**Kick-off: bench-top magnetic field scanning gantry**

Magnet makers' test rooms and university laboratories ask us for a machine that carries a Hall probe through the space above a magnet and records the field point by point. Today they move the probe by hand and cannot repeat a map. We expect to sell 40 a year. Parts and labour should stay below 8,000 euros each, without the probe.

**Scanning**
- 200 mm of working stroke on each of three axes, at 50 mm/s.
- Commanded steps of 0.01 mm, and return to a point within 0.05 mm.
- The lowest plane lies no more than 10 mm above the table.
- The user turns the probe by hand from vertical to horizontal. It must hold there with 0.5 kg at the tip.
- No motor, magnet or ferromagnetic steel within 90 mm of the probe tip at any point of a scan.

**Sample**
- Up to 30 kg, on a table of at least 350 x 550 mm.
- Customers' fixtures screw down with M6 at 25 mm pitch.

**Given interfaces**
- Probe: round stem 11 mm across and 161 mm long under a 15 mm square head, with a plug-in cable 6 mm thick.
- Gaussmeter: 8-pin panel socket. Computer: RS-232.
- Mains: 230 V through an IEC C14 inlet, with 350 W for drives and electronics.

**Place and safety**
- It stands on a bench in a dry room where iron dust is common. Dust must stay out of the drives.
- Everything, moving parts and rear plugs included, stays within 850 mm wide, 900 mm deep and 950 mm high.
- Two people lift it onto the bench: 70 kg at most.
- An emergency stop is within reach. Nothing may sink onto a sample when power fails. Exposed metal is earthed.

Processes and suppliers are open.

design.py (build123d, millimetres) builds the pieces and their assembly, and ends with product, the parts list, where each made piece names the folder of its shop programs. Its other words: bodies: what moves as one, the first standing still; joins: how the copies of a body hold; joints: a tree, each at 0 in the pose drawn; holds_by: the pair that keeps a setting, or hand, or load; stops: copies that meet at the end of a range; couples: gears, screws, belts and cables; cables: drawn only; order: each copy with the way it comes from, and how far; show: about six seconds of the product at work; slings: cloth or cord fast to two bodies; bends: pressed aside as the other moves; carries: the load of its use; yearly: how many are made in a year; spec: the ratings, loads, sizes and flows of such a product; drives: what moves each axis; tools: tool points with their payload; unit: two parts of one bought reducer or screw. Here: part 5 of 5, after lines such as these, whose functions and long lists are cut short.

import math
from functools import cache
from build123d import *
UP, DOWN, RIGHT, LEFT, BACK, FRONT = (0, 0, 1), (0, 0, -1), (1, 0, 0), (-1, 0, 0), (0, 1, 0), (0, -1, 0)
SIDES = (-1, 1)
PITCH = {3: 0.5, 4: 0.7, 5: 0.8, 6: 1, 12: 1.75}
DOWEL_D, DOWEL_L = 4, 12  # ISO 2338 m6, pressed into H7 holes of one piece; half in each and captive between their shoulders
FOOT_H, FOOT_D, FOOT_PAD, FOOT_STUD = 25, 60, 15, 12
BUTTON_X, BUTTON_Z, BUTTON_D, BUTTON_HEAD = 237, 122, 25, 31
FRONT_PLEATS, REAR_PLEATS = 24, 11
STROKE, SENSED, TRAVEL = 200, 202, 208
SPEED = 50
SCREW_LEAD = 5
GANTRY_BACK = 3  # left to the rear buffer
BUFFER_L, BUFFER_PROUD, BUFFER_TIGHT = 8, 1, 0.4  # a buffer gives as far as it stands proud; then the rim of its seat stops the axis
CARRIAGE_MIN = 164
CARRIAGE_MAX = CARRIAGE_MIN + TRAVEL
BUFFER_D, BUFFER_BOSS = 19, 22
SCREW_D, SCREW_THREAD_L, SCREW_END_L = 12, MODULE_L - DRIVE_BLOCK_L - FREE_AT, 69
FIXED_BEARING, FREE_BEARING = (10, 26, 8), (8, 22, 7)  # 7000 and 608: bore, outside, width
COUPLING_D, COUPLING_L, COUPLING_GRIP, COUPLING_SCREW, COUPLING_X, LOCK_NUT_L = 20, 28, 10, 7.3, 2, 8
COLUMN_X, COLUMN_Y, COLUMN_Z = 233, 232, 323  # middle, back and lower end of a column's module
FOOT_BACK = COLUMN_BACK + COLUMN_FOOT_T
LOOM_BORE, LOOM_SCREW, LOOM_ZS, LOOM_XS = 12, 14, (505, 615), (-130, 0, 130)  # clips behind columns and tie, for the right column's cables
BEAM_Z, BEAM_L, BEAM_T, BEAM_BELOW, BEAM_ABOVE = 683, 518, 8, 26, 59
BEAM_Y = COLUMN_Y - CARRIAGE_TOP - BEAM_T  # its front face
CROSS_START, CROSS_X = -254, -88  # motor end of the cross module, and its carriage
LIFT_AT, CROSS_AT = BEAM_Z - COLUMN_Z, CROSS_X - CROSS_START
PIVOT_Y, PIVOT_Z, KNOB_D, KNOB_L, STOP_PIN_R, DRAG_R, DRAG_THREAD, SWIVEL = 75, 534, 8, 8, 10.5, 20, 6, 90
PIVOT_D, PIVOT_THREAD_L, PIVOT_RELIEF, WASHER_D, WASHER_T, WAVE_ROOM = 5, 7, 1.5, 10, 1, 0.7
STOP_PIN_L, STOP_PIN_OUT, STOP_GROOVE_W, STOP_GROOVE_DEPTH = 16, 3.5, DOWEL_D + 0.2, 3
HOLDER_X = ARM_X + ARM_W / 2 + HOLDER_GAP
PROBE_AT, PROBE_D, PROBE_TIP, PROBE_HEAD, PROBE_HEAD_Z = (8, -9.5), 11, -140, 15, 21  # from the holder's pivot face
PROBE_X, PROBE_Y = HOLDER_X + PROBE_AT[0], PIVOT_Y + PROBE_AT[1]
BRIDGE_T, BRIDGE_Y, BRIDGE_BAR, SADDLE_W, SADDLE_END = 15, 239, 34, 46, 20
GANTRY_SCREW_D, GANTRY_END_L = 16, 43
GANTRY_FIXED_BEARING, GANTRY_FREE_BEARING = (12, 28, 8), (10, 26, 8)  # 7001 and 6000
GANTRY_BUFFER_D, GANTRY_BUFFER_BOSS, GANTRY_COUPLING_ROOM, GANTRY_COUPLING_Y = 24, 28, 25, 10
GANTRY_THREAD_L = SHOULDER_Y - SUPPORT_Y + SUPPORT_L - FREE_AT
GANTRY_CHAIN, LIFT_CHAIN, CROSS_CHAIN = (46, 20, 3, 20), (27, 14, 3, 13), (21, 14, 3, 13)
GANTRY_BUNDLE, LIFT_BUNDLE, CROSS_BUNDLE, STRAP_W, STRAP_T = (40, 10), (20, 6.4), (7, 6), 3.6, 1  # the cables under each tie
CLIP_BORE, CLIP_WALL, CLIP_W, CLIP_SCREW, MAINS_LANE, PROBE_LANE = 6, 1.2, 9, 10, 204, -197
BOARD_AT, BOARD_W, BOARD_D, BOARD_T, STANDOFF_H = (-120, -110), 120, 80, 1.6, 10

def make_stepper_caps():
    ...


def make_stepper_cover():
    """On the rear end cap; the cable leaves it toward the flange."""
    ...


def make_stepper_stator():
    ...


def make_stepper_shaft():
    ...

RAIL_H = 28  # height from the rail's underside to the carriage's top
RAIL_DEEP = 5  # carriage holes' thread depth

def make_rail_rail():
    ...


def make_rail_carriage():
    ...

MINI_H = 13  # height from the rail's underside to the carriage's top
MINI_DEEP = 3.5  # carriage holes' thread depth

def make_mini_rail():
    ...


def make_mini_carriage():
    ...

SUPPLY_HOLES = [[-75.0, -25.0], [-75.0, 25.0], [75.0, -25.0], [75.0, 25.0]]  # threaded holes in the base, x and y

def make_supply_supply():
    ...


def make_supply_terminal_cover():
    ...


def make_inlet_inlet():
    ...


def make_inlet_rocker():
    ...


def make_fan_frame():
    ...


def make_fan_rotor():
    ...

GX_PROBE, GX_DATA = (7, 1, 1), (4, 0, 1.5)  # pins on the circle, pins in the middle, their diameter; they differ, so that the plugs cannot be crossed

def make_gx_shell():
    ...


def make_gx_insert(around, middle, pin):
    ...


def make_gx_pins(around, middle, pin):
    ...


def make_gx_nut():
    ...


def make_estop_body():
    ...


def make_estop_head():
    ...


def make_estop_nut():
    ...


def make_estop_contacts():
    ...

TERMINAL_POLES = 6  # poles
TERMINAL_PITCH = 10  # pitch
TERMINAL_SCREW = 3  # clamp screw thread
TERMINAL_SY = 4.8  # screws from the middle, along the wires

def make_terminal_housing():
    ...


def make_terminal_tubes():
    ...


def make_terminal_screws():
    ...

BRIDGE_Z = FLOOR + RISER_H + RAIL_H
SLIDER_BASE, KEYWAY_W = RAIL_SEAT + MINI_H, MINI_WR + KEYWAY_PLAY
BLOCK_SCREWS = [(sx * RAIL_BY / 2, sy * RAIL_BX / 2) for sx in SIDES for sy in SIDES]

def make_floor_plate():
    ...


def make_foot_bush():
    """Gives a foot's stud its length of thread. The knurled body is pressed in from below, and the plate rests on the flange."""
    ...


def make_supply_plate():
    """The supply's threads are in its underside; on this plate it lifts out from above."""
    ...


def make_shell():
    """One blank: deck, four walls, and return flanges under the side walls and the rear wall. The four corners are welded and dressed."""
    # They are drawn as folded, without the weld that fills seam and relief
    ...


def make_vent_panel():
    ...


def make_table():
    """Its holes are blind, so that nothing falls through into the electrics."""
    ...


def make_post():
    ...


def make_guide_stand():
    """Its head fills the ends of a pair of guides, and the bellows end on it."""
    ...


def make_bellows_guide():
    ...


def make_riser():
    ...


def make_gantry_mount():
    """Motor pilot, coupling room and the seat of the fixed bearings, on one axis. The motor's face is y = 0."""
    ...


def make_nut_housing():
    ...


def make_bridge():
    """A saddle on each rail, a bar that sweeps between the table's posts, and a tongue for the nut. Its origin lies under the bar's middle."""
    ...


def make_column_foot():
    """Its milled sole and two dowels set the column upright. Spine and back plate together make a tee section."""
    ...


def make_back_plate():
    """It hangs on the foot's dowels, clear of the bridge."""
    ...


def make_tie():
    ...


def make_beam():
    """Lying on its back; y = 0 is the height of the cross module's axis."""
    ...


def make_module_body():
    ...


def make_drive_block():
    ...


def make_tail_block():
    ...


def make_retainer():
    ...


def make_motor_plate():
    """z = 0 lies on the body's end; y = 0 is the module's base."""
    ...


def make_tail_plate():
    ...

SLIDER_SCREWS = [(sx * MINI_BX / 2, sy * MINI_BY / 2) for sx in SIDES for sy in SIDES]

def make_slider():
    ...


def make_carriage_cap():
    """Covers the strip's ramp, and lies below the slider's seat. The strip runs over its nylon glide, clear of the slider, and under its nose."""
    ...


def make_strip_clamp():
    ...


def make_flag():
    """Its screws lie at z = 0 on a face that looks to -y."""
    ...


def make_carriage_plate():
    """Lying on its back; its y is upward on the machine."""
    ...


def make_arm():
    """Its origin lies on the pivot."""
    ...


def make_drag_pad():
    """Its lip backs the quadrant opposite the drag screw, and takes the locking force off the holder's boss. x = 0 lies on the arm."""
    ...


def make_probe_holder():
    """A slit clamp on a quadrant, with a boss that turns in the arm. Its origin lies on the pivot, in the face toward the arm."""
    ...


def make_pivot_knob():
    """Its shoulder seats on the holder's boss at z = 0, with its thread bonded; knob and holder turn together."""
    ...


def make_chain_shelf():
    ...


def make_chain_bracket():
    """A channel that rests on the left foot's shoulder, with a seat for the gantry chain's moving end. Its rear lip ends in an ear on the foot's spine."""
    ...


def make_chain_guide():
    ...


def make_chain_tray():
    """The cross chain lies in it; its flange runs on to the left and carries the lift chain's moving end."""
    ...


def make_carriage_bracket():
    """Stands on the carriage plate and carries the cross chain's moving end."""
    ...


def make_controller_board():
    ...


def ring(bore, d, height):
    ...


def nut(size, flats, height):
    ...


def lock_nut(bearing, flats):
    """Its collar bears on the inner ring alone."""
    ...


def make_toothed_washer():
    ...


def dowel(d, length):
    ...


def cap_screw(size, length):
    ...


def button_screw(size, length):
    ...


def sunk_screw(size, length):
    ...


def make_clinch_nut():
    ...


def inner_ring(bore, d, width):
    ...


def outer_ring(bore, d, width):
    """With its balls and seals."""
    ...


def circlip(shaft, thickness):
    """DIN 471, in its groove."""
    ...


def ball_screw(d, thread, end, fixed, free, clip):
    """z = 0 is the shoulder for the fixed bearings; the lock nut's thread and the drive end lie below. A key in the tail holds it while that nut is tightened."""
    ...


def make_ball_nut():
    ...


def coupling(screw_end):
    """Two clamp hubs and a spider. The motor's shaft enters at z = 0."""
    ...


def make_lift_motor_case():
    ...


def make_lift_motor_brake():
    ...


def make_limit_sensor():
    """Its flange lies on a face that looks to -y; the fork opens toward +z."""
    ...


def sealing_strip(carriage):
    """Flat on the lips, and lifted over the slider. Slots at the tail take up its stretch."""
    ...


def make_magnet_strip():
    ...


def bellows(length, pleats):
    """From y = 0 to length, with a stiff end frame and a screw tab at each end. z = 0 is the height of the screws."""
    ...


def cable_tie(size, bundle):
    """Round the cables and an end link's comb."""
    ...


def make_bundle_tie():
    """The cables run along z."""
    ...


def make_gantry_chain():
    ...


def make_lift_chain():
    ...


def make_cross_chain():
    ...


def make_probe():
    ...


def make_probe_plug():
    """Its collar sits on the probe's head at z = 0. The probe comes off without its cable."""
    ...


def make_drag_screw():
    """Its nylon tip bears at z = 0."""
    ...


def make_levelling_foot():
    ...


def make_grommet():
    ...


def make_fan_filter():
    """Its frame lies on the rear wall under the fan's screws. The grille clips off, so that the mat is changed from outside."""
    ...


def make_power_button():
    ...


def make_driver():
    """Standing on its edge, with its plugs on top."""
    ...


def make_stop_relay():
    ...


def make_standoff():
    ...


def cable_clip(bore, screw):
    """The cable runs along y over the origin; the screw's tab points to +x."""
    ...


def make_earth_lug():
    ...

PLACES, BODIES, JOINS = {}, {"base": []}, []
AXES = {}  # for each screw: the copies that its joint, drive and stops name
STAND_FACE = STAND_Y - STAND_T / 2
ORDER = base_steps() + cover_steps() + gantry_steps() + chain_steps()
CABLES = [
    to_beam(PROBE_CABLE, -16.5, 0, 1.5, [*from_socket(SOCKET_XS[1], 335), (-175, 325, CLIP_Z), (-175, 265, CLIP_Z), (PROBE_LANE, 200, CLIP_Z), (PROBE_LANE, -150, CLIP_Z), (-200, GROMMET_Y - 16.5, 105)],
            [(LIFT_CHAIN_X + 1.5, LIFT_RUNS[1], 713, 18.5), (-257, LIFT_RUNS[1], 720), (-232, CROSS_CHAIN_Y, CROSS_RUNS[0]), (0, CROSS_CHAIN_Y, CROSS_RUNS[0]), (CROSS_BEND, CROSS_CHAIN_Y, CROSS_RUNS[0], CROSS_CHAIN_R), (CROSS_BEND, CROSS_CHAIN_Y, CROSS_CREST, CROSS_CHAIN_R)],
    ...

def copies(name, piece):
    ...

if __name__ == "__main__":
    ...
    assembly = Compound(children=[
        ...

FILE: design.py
        *copies("Gantry buffer", ring(GANTRY_SCREW_D + 2, GANTRY_BUFFER_D, BUFFER_L)),  # Gantry buffer
        *copies("Bearing 7001 outer ring", outer_ring(*GANTRY_FIXED_BEARING)),  # Bearing 7001 outer ring
        *copies("Bearing 7001 inner ring", inner_ring(*GANTRY_FIXED_BEARING)),  # Bearing 7001 inner ring
        *copies("Bearing 6000 outer ring", outer_ring(*GANTRY_FREE_BEARING)),  # Bearing 6000 outer ring
        *copies("Bearing 6000 inner ring", inner_ring(*GANTRY_FREE_BEARING)),  # Bearing 6000 inner ring
        *copies("Gantry coupling", coupling(GANTRY_FIXED_BEARING[0] - 2)),  # Gantry coupling
        *copies("Stepper end caps", make_stepper_caps()),  # Stepper end caps
        *copies("Stepper stator", make_stepper_stator()),  # Stepper stator
        *copies("Stepper lead cover", make_stepper_cover()),  # Stepper lead cover
        *copies("Stepper shaft", make_stepper_shaft()),  # Stepper shaft
        *copies("Floor plate", make_floor_plate()),  # Floor plate
        *copies("Bridge", make_bridge()),  # Bridge
        *copies("Foot bush", make_foot_bush()),  # Foot bush
        *copies("Gantry rail block", make_rail_carriage()),  # Gantry rail block
        *copies("Dowel", dowel(DOWEL_D, DOWEL_L)),  # Dowel
        *copies("Levelling foot", make_levelling_foot()),  # Levelling foot
        *copies("Thin nut M12", nut(12, 18, 6)),  # Thin nut M12
        *copies("Riser", make_riser()),  # Riser
        *copies("Gantry rail", make_rail_rail()),  # Gantry rail
        *copies("Post", make_post()),  # Post
        *copies("Gantry mount", make_gantry_mount()),  # Gantry mount
        *copies("Lock nut M12", lock_nut(GANTRY_FIXED_BEARING, 17)),  # Lock nut M12
        *copies("Nut housing", make_nut_housing()),  # Nut housing
        *copies("Circlip 10", circlip(10, 1)),  # Circlip 10
        *copies("Limit sensor", make_limit_sensor()),  # Limit sensor
        *copies("Supply plate", make_supply_plate()),  # Supply plate
        *copies("Power supply", make_supply_supply()),  # Power supply
        *copies("Supply terminal cover", make_supply_terminal_cover()),  # Supply terminal cover
        *copies("Cable clip", cable_clip(CLIP_BORE, CLIP_SCREW)),  # Cable clip
        *copies("Loom clip", cable_clip(LOOM_BORE, LOOM_SCREW)),  # Loom clip
        *copies("Stepper driver", make_driver()),  # Stepper driver
        *copies("Stop relay", make_stop_relay()),  # Stop relay
        *copies("Terminal strip", make_terminal_housing()),  # Terminal strip
        *copies("Terminal strip tubes", make_terminal_tubes()),  # Terminal strip tubes
        *copies("Terminal strip screws", make_terminal_screws()),  # Terminal strip screws
        *copies("Toothed washer", make_toothed_washer()),  # Toothed washer
        *copies("Earth lug", make_earth_lug()),  # Earth lug
        *copies("Standoff", make_standoff()),  # Standoff
        *copies("Controller board", make_controller_board()),  # Controller board
        *copies("Column foot", make_column_foot()),  # Column foot
        *copies("Flag", make_flag()),  # Flag
        *copies("Back plate", make_back_plate()),  # Back plate
        *copies("Shell", make_shell()),  # Shell
        *copies("Clinch nut M4", make_clinch_nut()),  # Clinch nut M4
        *copies("Grommet", make_grommet()),  # Grommet
        *copies("Socket shell", make_gx_shell()),  # Socket shell
        *copies("Socket insert", make_gx_insert(*GX_PROBE)),  # Socket insert
        *copies("Socket pins", make_gx_pins(*GX_PROBE)),  # Socket pins
        *copies("Data socket shell", make_gx_shell()),  # Data socket shell
        *copies("Data socket insert", make_gx_insert(*GX_DATA)),  # Data socket insert
        *copies("Data socket pins", make_gx_pins(*GX_DATA)),  # Data socket pins
        *copies("Data socket nut", make_gx_nut()),  # Data socket nut
        *copies("Guide stand", make_guide_stand()),  # Guide stand
        *copies("Front bellows", bellows(STAND_FACE + COLUMN_Y, FRONT_PLEATS)),  # Front bellows
        *copies("Rear bellows", bellows(STAND_FACE - FOOT_BACK, REAR_PLEATS)),  # Rear bellows
        *copies("Bellows guide", make_bellows_guide()),  # Bellows guide
        *copies("Vent panel", make_vent_panel()),  # Vent panel
        *copies("Power button", make_power_button()),  # Power button
        *copies("Power button nut", nut(BUTTON_D, 29, 3)),  # Power button nut
        *copies("Stop button body", make_estop_body()),  # Stop button body
        *copies("Stop button head", make_estop_head()),  # Stop button head
        *copies("Stop button nut", make_estop_nut()),  # Stop button nut
        *copies("Mains inlet", make_inlet_inlet()),  # Mains inlet
        *copies("Mains rocker", make_inlet_rocker()),  # Mains rocker
        *copies("Nut M3", nut(3, 5.5, 2.4)),  # Nut M3
        *copies("Fan frame", make_fan_frame()),  # Fan frame
        *copies("Fan rotor", make_fan_rotor()),  # Fan rotor
        *copies("Fan filter", make_fan_filter()),  # Fan filter
        *copies("Nut M4", nut(4, 7, 3.2)),  # Nut M4
        *copies("Socket nut", make_gx_nut()),  # Socket nut
        *copies("Stop button contacts", make_estop_contacts()),  # Stop button contacts
        *copies("Table", make_table()),  # Table

        *copies("Arm", make_arm()),  # Arm
        *copies("Stop pin", dowel(DOWEL_D, STOP_PIN_L)),  # Stop pin
        *copies("Probe holder", make_probe_holder()),  # Probe holder
        *copies("Hall probe", make_probe()),  # Hall probe
        *copies("Probe plug", make_probe_plug()),  # Probe plug
        *copies("Drag pad", make_drag_pad()),  # Drag pad
        *copies("Pivot knob", make_pivot_knob()),  # Pivot knob
        *copies("Module body", make_module_body()),  # Module body
        *copies("Module rail", make_mini_rail()),  # Module rail
        *copies("Module ball screw", ball_screw(SCREW_D, SCREW_THREAD_L, SCREW_END_L, FIXED_BEARING, FREE_BEARING, 0.8)),  # Module ball screw
        *copies("Module ball nut", make_ball_nut()),  # Module ball nut
        *copies("Module rail block", make_mini_carriage()),  # Module rail block
        *copies("Retainer", make_retainer()),  # Retainer
        *copies("Tail block", make_tail_block()),  # Tail block
        *copies("Module buffer", ring(SCREW_D + 2, BUFFER_D, BUFFER_L)),  # Module buffer
        *copies("Bearing 7000 outer ring", outer_ring(*FIXED_BEARING)),  # Bearing 7000 outer ring
        *copies("Bearing 7000 inner ring", inner_ring(*FIXED_BEARING)),  # Bearing 7000 inner ring
        *copies("Bearing 608 outer ring", outer_ring(*FREE_BEARING)),  # Bearing 608 outer ring
        *copies("Bearing 608 inner ring", inner_ring(*FREE_BEARING)),  # Bearing 608 inner ring
        *copies("Module coupling", coupling(FIXED_BEARING[0] - 2)),  # Module coupling
        *copies("Lift motor", make_lift_motor_case()),  # Lift motor
        *copies("Lift motor brake and encoder", make_lift_motor_brake()),  # Lift motor brake and encoder
        *copies("Lift motor shaft", make_stepper_shaft()),  # Lift motor shaft
        *copies("Lift strip", sealing_strip(LIFT_AT)),  # Lift strip
        *copies("Magnet strip", make_magnet_strip()),  # Magnet strip
        *copies("Slider", make_slider()),  # Slider
        *copies("Carriage cap", make_carriage_cap()),  # Carriage cap
        *copies("Drive block", make_drive_block()),  # Drive block
        *copies("Circlip 8", circlip(8, 0.8)),  # Circlip 8
        *copies("Lock nut M10", lock_nut(FIXED_BEARING, 14)),  # Lock nut M10
        *copies("Tail plate", make_tail_plate()),  # Tail plate
        *copies("Motor plate", make_motor_plate()),  # Motor plate
        *copies("Strip clamp", make_strip_clamp()),  # Strip clamp
        *copies("Tie", make_tie()),  # Tie
        *copies("Beam", make_beam()),  # Beam
        *copies("Cross strip", sealing_strip(CROSS_AT)),  # Cross strip
        *copies("Chain tray", make_chain_tray()),  # Chain tray
        *copies("Carriage plate", make_carriage_plate()),  # Carriage plate
        *copies("Nylon washer", ring(5.3, WASHER_D, WASHER_T)),  # Nylon washer
        *copies("Wave washer", ring(5.3, WASHER_D, 0.5)),  # Wave washer
        *copies("Drag screw", make_drag_screw()),  # Drag screw
        *copies("Carriage bracket", make_carriage_bracket()),  # Carriage bracket
        *copies("Chain shelf", make_chain_shelf()),  # Chain shelf
        *copies("Chain bracket", make_chain_bracket()),  # Chain bracket
        *copies("Chain guide", make_chain_guide()),  # Chain guide
        *copies("Gantry chain", make_gantry_chain()),  # Gantry chain
        *copies("Gantry chain tie", cable_tie(GANTRY_CHAIN, GANTRY_BUNDLE)),  # Gantry chain tie
        *copies("Lift chain", make_lift_chain()),  # Lift chain
        *copies("Lift chain tie", cable_tie(LIFT_CHAIN, LIFT_BUNDLE)),  # Lift chain tie
        *copies("Cross chain", make_cross_chain()),  # Cross chain
        *copies("Cross chain tie", cable_tie(CROSS_CHAIN, CROSS_BUNDLE)),  # Cross chain tie
        *copies("Bundle tie", make_bundle_tie()),  # Bundle tie
        *copies("Button screw M3x6", button_screw(3, 6)),  # Button screw M3x6
        *copies("Button screw M3x8", button_screw(3, 8)),  # Button screw M3x8
        *copies("Button screw M4x8", button_screw(4, 8)),  # Button screw M4x8
        *copies("Button screw M4x10", button_screw(4, 10)),  # Button screw M4x10
        *copies("Button screw M4x12", button_screw(4, 12)),  # Button screw M4x12
        *copies("Cap screw M3x10", cap_screw(3, 10)),  # Cap screw M3x10
        *copies("Cap screw M3x14", cap_screw(3, 14)),  # Cap screw M3x14
        *copies("Cap screw M3x16", cap_screw(3, 16)),  # Cap screw M3x16
        *copies("Cap screw M3x25", cap_screw(3, 25)),  # Cap screw M3x25
        *copies("Cap screw M4x8", cap_screw(4, 8)),  # Cap screw M4x8
        *copies("Cap screw M4x10", cap_screw(4, 10)),  # Cap screw M4x10
        *copies("Cap screw M4x12", cap_screw(4, 12)),  # Cap screw M4x12
        *copies("Cap screw M4x14", cap_screw(4, 14)),  # Cap screw M4x14
        *copies("Cap screw M4x16", cap_screw(4, 16)),  # Cap screw M4x16
        *copies("Cap screw M5x12", cap_screw(5, 12)),  # Cap screw M5x12
        *copies("Cap screw M5x16", cap_screw(5, 16)),  # Cap screw M5x16
        *copies("Cap screw M5x20", cap_screw(5, 20)),  # Cap screw M5x20
        *copies("Cap screw M5x30", cap_screw(5, 30)),  # Cap screw M5x30
        *copies("Cap screw M6x20", cap_screw(6, 20)),  # Cap screw M6x20
        *copies("Cap screw M6x30", cap_screw(6, 30)),  # Cap screw M6x30
        *copies("Countersunk screw M3x6", sunk_screw(3, 6)),  # Countersunk screw M3x6
        *copies("Countersunk screw M3x10", sunk_screw(3, 10)),  # Countersunk screw M3x10
        *copies("Countersunk screw M3x12", sunk_screw(3, 12)),  # Countersunk screw M3x12
        *copies("Countersunk screw M4x6", sunk_screw(4, 6)),  # Countersunk screw M4x6
        *copies("Countersunk screw M4x12", sunk_screw(4, 12)),  # Countersunk screw M4x12
        *copies("Countersunk screw M4x14", sunk_screw(4, 14)),  # Countersunk screw M4x14
        *copies("Countersunk screw M4x16", sunk_screw(4, 16)),  # Countersunk screw M4x16
        *copies("Countersunk screw M5x20", sunk_screw(5, 20)),  # Countersunk screw M5x20
        *copies("Countersunk screw M6x20", sunk_screw(6, 20)),  # Countersunk screw M6x20
    ])


def made(name, material, finish, **words):
    return {name: {"folder": name.lower().replace(" ", "_"), "material": material, "finish": finish, **words}}


def bought(name, material, finish, grams, **words):
    return {"bought": name, "material": material, "finish": finish, "grams": grams, **words}


def thread(male, d, pitch, start, end):
    return {"male": male, "d": d, "pitch": pitch, "from": list(start), "to": list(end)}


def lock_thread(bearing):
    """It runs on for 1 mm under the bearing, so that the nut reaches the ring."""
    return [thread(True, bearing[0], 1, (0, 0, -2 * bearing[2] - LOCK_NUT_L - 2), (0, 0, 1 - 2 * bearing[2]))]


def terminal_threads(male, top):
    places = [((pole - 2.5) * TERMINAL_PITCH, s * TERMINAL_SY) for pole in range(TERMINAL_POLES) for s in SIDES]
    return [thread(male, TERMINAL_SCREW, PITCH[3], (x, y, 5.65), (x, y, top)) for x, y in places]


PLATE, BENDING, PROFILE = "aluminium 6061-T6", "aluminium 5052-H32", "aluminium 6063-T6"
BLACK, CLEAR, POWDER = "black anodised", "aluminium", "black paint"
STEPPER_NAME = "two-phase stepper motor NEMA 23, 56 x 76, 1.9 N m, 2.8 A, 8 mm shaft with a flat"
LIFT_MOTOR_NAME = "closed-loop stepper motor NEMA 23, 56 x 116, 1.2 N m, 2.8 A, with encoder and 24 V 4 W power-off brake"
RAIL_NAME, MINI_NAME = "profile rail and carriage 15, standard, 420 long, 11.4 kN", "profile rail and carriage miniature 12, long, 275 long, 3.72 kN"
GANTRY_SCREW_NAME, SCREW_NAME = f"ball screw and nut 16 x 5, thread {GANTRY_THREAD_L:g} long, ends machined, 13.5 kN", f"ball screw and compact nut 12 x 5, thread {SCREW_THREAD_L:g} long, ends machined, 3.8 kN"
BEARING_NAME, GANTRY_BEARING_NAME = (f"angular contact ball bearing {size}, matched face to face (DF) for a light preload" for size in ("7000, 10 x 26 x 8", "7001, 12 x 28 x 8"))
DRIVER_NAME = "stepper motor driver, 20 to 50 V, 4.2 A, step, direction and encoder inputs, on only while its enable input carries current, open-collector alarm output"
SUPPLY_NAME, INLET_NAME = "enclosed power supply 24 V 350 W, 14.6 A, 215 x 115 x 30", "IEC appliance inlet with switch and fuse, C14, 10 A, screwed, fuse T 4 A"
FAN_NAME, PROBE_NAME = "axial fan 80 x 80 x 25, 24 V, 64 m3/h", f"three-component Hall probe, stem {PROBE_D} h9 x {PROBE_HEAD_Z - PROBE_TIP}, with a plug-in cable"
STOP_NAME, TERMINAL_NAME = "emergency stop button 22 mm, 40 mm head, twist release, 2 NC", "terminal strip, 6 poles, 4 mm2, 450 V, 32 A"
BUTTON_NAME = "panel push button 25 mm, latching, flush, 250 V 5 A, with an earth tab"
STANDARDS = {"Cap screw": "ISO4762", "Button screw": "ISO7380", "Countersunk screw": "ISO10642"}

PIECES = {}
for piece in ("Floor plate", "Table", "Column foot", "Back plate", "Tie", "Beam", "Motor plate", "Tail plate", "Carriage plate", "Arm", "Probe holder", "Guide stand", "Drag pad"):
    PIECES |= made(piece, PLATE, BLACK)
for piece in ("Post", "Riser", "Gantry mount", "Gantry retainer", "Gantry support", "Nut housing", "Bridge", "Drive block", "Tail block", "Retainer"):
    PIECES |= made(piece, PLATE, CLEAR)
for piece in ("Shell", "Vent panel", "Chain shelf", "Chain bracket", "Chain guide", "Chain tray", "Carriage bracket"):
    PIECES |= made(piece, BENDING, POWDER)
PIECES |= made("Module body", PROFILE, CLEAR) | made("Slider", PLATE, CLEAR) | made("Bellows guide", PROFILE, BLACK) | made("Carriage cap", "PA12", "light grey plastic")
PIECES |= made("Strip clamp", "stainless steel 304", "stainless steel") | made("Flag", "stainless steel 304", "stainless steel")
PIECES |= made("Pivot knob", "brass C360", "nickel", threads=[thread(True, 4, PITCH[4], (0, 0, -PIVOT_RELIEF), (0, 0, -PIVOT_THREAD_L))]) | made("Controller board", "FR4", "green")
PIECES |= made("Foot bush", "brass C360", "brass") | made("Supply plate", BENDING, CLEAR)
PIECES |= {name: {"bought": f"{STANDARDS[kind]} {size}", "finish": "stainless steel"} for name in PLACES for kind, _, size in [name.rpartition(" ")] if kind in STANDARDS}
PIECES |= {
    "Nut M3": {"bought": "ISO4032 M3"}, "Nut M4": {"bought": "ISO4032 M4"}, "Thin nut M12": {"bought": "ISO4035 M12"}, "Clinch nut M4": {"bought": "CLINCH M4"},
    "Dowel": {"bought": f"ISO2338 {DOWEL_D}x{DOWEL_L}"}, "Nylon washer": {"bought": "NYLON M5"},
    # The swivel rides with the probe, so all its parts are non-magnetic
    "Stop pin": {"bought": f"ISO2338 {DOWEL_D}x{STOP_PIN_L}", "material": "stainless steel 316", "finish": "stainless steel"},
    "Wave washer": {"bought": "DIN137 M5", "material": "phosphor bronze", "finish": "phosphor bronze"},
    "Drag screw": bought("set screw with nylon tip and locking patch M6 x 16", "brass", "nickel", 3, threads=[thread(True, DRAG_THREAD, PITCH[DRAG_THREAD], (0, 0, 1.5), (0, 0, 16))]),
    "Levelling foot": bought("rubber levelling foot M12 x 35, pad 60", "rubber NR on a steel stud", "black rubber", 95, threads=[thread(True, FOOT_STUD, PITCH[FOOT_STUD], (0, 0, FOOT_PAD), (0, 0, FOOT_PAD + 35))]),
    "Standoff": bought("brass board pillar M3, 10 high, with a 6 mm stud", "brass", "brass", 2.2, threads=[thread(True, 3, PITCH[3], (0, 0, 0), (0, 0, -6)), thread(False, 3, PITCH[3], (0, 0, STANDOFF_H), (0, 0, STANDOFF_H - 6))]),
    "Stepper end caps": bought(STEPPER_NAME, "die-cast aluminium", "aluminium", 150), "Stepper stator": bought(STEPPER_NAME, "laminated steel", "black paint", 890),
    "Stepper lead cover": bought(STEPPER_NAME, "PBT", "black plastic", 2), "Stepper shaft": bought(STEPPER_NAME, "stainless steel 303", "ground steel", 9.4),
    "Lift motor": bought(LIFT_MOTOR_NAME, "laminated steel", "black paint", 950), "Lift motor brake and encoder": bought(LIFT_MOTOR_NAME, "steel", "black paint", 380),
    "Lift motor shaft": bought(LIFT_MOTOR_NAME, "stainless steel 303", "ground steel", 9.4),
    "Gantry rail": bought(RAIL_NAME, "bearing steel", "ground steel", 610),
    "Gantry rail block": bought(RAIL_NAME, "bearing steel", "ground steel", 180, threads=[thread(False, 4, PITCH[4], (y, x, RAIL_H), (y, x, RAIL_H - RAIL_DEEP)) for x, y in BLOCK_SCREWS]),
    "Module rail": bought(MINI_NAME, "bearing steel", "ground steel", 180),
    "Module rail block": bought(MINI_NAME, "bearing steel", "ground steel", 54, threads=[thread(False, 3, PITCH[3], (x, y, MINI_H), (x, y, MINI_H - MINI_DEEP)) for x, y in SLIDER_SCREWS]),
    "Gantry ball screw": bought(GANTRY_SCREW_NAME, "bearing steel", "bright steel", 490, threads=lock_thread(GANTRY_FIXED_BEARING)), "Gantry ball nut": bought(GANTRY_SCREW_NAME, "bearing steel", "grey steel", 220),
    "Module ball screw": bought(SCREW_NAME, "bearing steel", "bright steel", 320, threads=lock_thread(FIXED_BEARING)), "Module ball nut": bought(SCREW_NAME, "bearing steel", "grey steel", 85),
    "Lock nut M10": bought("self-locking bearing nut M10 x 1, 14 across flats", "steel", "blackened steel", 6, threads=[thread(False, 10, 1, (0, 0, 0), (0, 0, LOCK_NUT_L))]),
    "Lock nut M12": bought("self-locking bearing nut M12 x 1, 17 across flats", "steel", "blackened steel", 9, threads=[thread(False, 12, 1, (0, 0, 0), (0, 0, LOCK_NUT_L))]),
    "Bearing 7000 inner ring": bought(BEARING_NAME, "bearing steel", "ground steel", 6), "Bearing 7000 outer ring": bought(BEARING_NAME, "bearing steel", "ground steel", 13),
    "Bearing 7001 inner ring": bought(GANTRY_BEARING_NAME, "bearing steel", "ground steel", 7), "Bearing 7001 outer ring": bought(GANTRY_BEARING_NAME, "bearing steel", "ground steel", 15),
    "Bearing 608 inner ring": {"bought": "BEARING 608"}, "Bearing 608 outer ring": {"bought": "BEARING 608"},
    "Bearing 6000 inner ring": {"bought": "BEARING 6000"}, "Bearing 6000 outer ring": {"bought": "BEARING 6000"},
    "Circlip 8": bought("shaft circlip DIN 471 8 x 0.8, groove 7.6 x 0.9", "spring steel", "blackened steel", 0.2, flexible=True), "Circlip 10": bought("shaft circlip DIN 471 10 x 1, groove 9.6 x 1.1", "spring steel", "blackened steel", 0.3, flexible=True),
    "Module coupling": bought("clamp jaw coupling 20 x 28, bores 8 and 8, 5 N m", "aluminium", "aluminium", 18), "Gantry coupling": bought("clamp jaw coupling 20 x 28, bores 8 and 10, 5 N m", "aluminium", "aluminium", 17),
    "Module buffer": bought("polyurethane stop ring 19 x 14 x 8", "TPU", "orange plastic", 1.2), "Gantry buffer": bought("polyurethane stop ring 24 x 18 x 8", "TPU", "orange plastic", 1.9),
    "Magnet strip": bought("self-adhesive multipole magnet strip 2 x 1, cut to length", "rubber-bonded ferrite", "black rubber", 3.3),
    "Lift strip": bought("stainless sealing strip 30 x 0.1, cut to length", "stainless spring steel 301", "stainless steel", 11, flexible=True),
    "Cross strip": bought("stainless sealing strip 30 x 0.1, cut to length", "stainless spring steel 301", "stainless steel", 11, flexible=True),
    "Limit sensor": bought("slotted photoelectric sensor, NPN, 24 V 15 mA", "PBT", "black plastic", 5),
    "Front bellows": bought("pleated way bellows 72 x 16, 24 pleats, with end frames", "coated fabric", "black fabric", 75), "Rear bellows": bought("pleated way bellows 72 x 16, 11 pleats, with end frames", "coated fabric", "black fabric", 34),
    "Gantry chain": bought("cable drag chain 15 x 40, pitch 20, with end links and tie combs", "PA6-GF30", "black plastic", 230), "Lift chain": bought("cable drag chain 10 x 20, pitch 13, with end links and tie combs", "PA6-GF30", "black plastic", 90),
    "Cross chain": bought("cable drag chain 10 x 15, pitch 13, with end links and tie combs", "PA6-GF30", "black plastic", 75),
    **{f"{name} tie": bought("cable tie 3.6 x 140, nylon, 180 N", "nylon PA66", "black plastic", 0.5, flexible=True) for name in ("Gantry chain", "Lift chain", "Cross chain", "Bundle")},
    "Cable clip": bought("cable clamp, P-clip for a 6 mm cable, M4 hole", "nylon PA66", "white plastic", 0.6),
    "Loom clip": bought("cable clamp, P-clip for a 12 mm bundle, M4 hole", "nylon PA66", "black plastic", 0.9),
    "Hall probe": bought(PROBE_NAME, "carbon fibre tube", "black plastic", 35), "Probe plug": bought(PROBE_NAME, "nickel brass", "nickel", 3),
    "Grommet": bought("rubber grommet for a 52 mm hole, 52 x 47, 2 mm panel", "rubber EPDM", "black rubber", 8),
    "Power button": bought(BUTTON_NAME, "stainless steel 304", "stainless steel", 42, threads=[thread(True, BUTTON_D, 1, (0, 0, 0), (0, 0, -16))]),
    "Power button nut": bought(BUTTON_NAME, "nickel brass", "nickel", 6, threads=[thread(False, BUTTON_D, 1, (0, 0, 0), (0, 0, 3))]),
    "Stop button body": bought(STOP_NAME, "pa6", "yellow plastic", 14, threads=[thread(True, 22, 1.5, (0, 0, -13), (0, 0, -0.5))]), "Stop button head": bought(STOP_NAME, "pa6", "red plastic", 14),
    "Stop button nut": bought(STOP_NAME, "pa6", "grey plastic", 4, threads=[thread(False, 22, 1.5, (0, 0, -8), (0, 0, -2))]), "Stop button contacts": bought(STOP_NAME, "pa6", "grey plastic", 27),
    "Mains inlet": bought(INLET_NAME, "pa6", "black plastic", 28), "Mains rocker": bought(INLET_NAME, "pc", "red plastic", 1.5),
    "Fan frame": bought(FAN_NAME, "pbt, glass-filled", "black plastic", 43.5), "Fan rotor": bought(FAN_NAME, "pbt, glass-filled", "dark grey plastic", 30),
    "Fan filter": bought("fan filter 80 x 80 x 9, screwed, with a fine mat behind a clip-on grille", "PBT", "black plastic", 20),
    "Power supply": bought(SUPPLY_NAME, "aluminium", "aluminium", 760, threads=[thread(False, 4, PITCH[4], (x, y, 0), (x, y, 4)) for x, y in SUPPLY_HOLES]), "Supply terminal cover": bought(SUPPLY_NAME, "pc", "clear", 2.6),
    "Stepper driver": bought(DRIVER_NAME, "aluminium", "dark grey paint", 260),
    "Stop relay": bought("power relay, coil 24 V 1 W, 1 NO, 30 A, flange mount", "PBT", "black plastic", 36),
    "Terminal strip": bought(TERMINAL_NAME, "pa6", "white plastic", 9.1),
    "Terminal strip tubes": bought(TERMINAL_NAME, "brass", "brass", 10.2, threads=terminal_threads(False, 6.275)),
    "Terminal strip screws": bought(TERMINAL_NAME, "zinc steel", "zinc steel", 3.9, threads=terminal_threads(True, 11.9)),
    "Toothed washer": bought("toothed lock washer DIN 6797 A, M4", "spring steel", "zinc steel", 0.1),
    "Earth lug": bought("earth lug, uninsulated ring for M4, 2.5 mm2", "tinned copper", "tin", 1),
}
for kind, (around, middle, _) in (("Socket", GX_PROBE), ("Data socket", GX_DATA)):
    socket = f"GX aviation connector, 16 mm panel socket, {around + middle} pins, 125 V, 5 A"
    PIECES |= {
        f"{kind} shell": bought(socket, "zinc alloy, nickel plated", "nickel", 9.6, threads=[thread(True, 16, 1, (0, 0, 0), (0, 0, 11.5))]), f"{kind} insert": bought(socket, "phenolic", "black plastic", 1.2),
        f"{kind} pins": bought(socket, "brass, silver plated", "brass", 0.9), f"{kind} nut": bought(socket, "brass, nickel plated", "nickel", 1.4, threads=[thread(False, 16, 1, (0, 0, 2), (0, 0, 4))]),
    }

RANGES = {"gantry": [GANTRY_BACK - TRAVEL, GANTRY_BACK], "lift": [CARRIAGE_MIN - LIFT_AT, CARRIAGE_MAX - LIFT_AT], "cross": [CARRIAGE_MIN - CROSS_AT, CARRIAGE_MAX - CROSS_AT]}
SCREW_OF = {"gantry": ("gantry", "base"), "left lift": ("lift", "gantry"), "right lift": ("lift", "gantry"), "cross": ("cross", "beam")}  # its joint, and the body that carries it


def thrust(newton_metres):
    """Of a ball screw at 90 % efficiency."""
    return round(newton_metres * 2 * math.pi * 0.9 / (SCREW_LEAD / 1000))


product = {
    "name": "3D magnetic field scanning gantry, 200 mm stroke",
    "yearly": 40,
    "pieces": PIECES,
    "bodies": BODIES,
    "joins": JOINS,
    "joints": [
        {"name": "gantry", "type": "slide", "on": "base", "moves": "gantry", "at": [0, BRIDGE_Y, BRIDGE_Z], "axis": list(BACK), "range": RANGES["gantry"]},
        {"name": "lift", "type": "slide", "on": "gantry", "moves": "beam", "at": [0, COLUMN_Y - SLIDER_BASE, BEAM_Z], "axis": list(UP), "range": RANGES["lift"]},
        {"name": "cross", "type": "slide", "on": "beam", "moves": "carriage", "at": [CROSS_X, BEAM_Y - SLIDER_BASE, BEAM_Z], "axis": list(RIGHT), "range": RANGES["cross"]},
        # The drag screw sets the swivel's friction: about 0.15 N m against the wave washer for the usual probe, over 2 N m when it is tightened
        {"name": "swivel", "type": "hinge", "on": "carriage", "moves": "probe", "at": [HOLDER_X, PIVOT_Y, PIVOT_Z], "axis": list(LEFT), "range": [0, SWIVEL], "holds_by": ["Drag screw-1", "Probe holder-1"]},
        *[{"name": f"{name} screw", "type": "hinge", "on": on, "moves": f"{name} screw", "at": AXES[name]["at"], "axis": AXES[name]["axis"]} for name, (_, on) in SCREW_OF.items()],
    ],
    "couples": [{"follows": f"{name} screw", "drive": joint, "ratio": -360 / SCREW_LEAD, "between": [AXES[name]["screw"], AXES[name]["nut"]], "unit": True} for name, (joint, _) in SCREW_OF.items()],
    "stops": [
        *[{"joint": joint, "at": at, "between": [end, buffer]} for name, (joint, _) in SCREW_OF.items() for at, end, buffer in zip(RANGES[joint], AXES[name]["ends"], AXES[name]["buffers"])],
        *[{"joint": "swivel", "at": at, "between": ["Probe holder-1", "Stop pin-1"]} for at in (0, SWIVEL)],
    ],
    # A stepper runs at half its holding torque. The lift has two motors of 1.2 N m, stepped together.
    "drives": [
        {"joint": "gantry", "by": AXES["gantry"]["motor"], "rated": thrust(1.9 / 2), "peak": thrust(1.9), "speed": SPEED},
        *[{"joint": "lift", "by": AXES[name]["motor"], "rated": thrust(1.2 / 2), "peak": thrust(1.2), "speed": SPEED, "brake": True} for name in ("left lift", "right lift")],
        {"joint": "cross", "by": AXES["cross"]["motor"], "rated": thrust(1.9 / 2), "peak": thrust(1.9), "speed": SPEED},
    ],
    "tools": [{"on": "Hall probe-1", "at": [PROBE_X, PROBE_Y, PIVOT_Z + PROBE_TIP], "payload_kg": 0.5}],
    "slings": [*[[f"{piece}-{k}", "base", "gantry"] for piece in ("Front bellows", "Rear bellows") for k in (1, 2)],
               ["Gantry chain-1", "base", "gantry"], ["Lift chain-1", "gantry", "beam"], ["Cross chain-1", "beam", "carriage"]],
    "bends": [[axis["strip"], lifter] for axis in AXES.values() for lifter in axis.get("lifters", [])],
    "cables": CABLES,
    "order": ORDER,
    "carries": [{"on": ["Table-1"], "newtons": 300}],
    "show": [
        {"move": {"gantry": -30, "lift": -150}, "seconds": 1.2}, {"move": {"cross": 190}, "seconds": 1, "steady": True}, {"move": {"gantry": -110}, "seconds": 0.5},
        {"move": {"cross": 10}, "seconds": 1, "steady": True}, {"move": {"gantry": -190}, "seconds": 0.5}, {"move": {"cross": 110, "lift": -60}, "seconds": 0.8},
        {"move": {"swivel": SWIVEL}, "seconds": 0.6}, {"move": {"gantry": 0, "lift": 0, "cross": 0, "swivel": 0}, "seconds": 1.4},
    ],
    "spec": {"grams": 55000, "volts": 230, "watts": 350, "loads": [{"on": "Hall probe-1", "newtons": 5, "way": list(DOWN)}]},
}
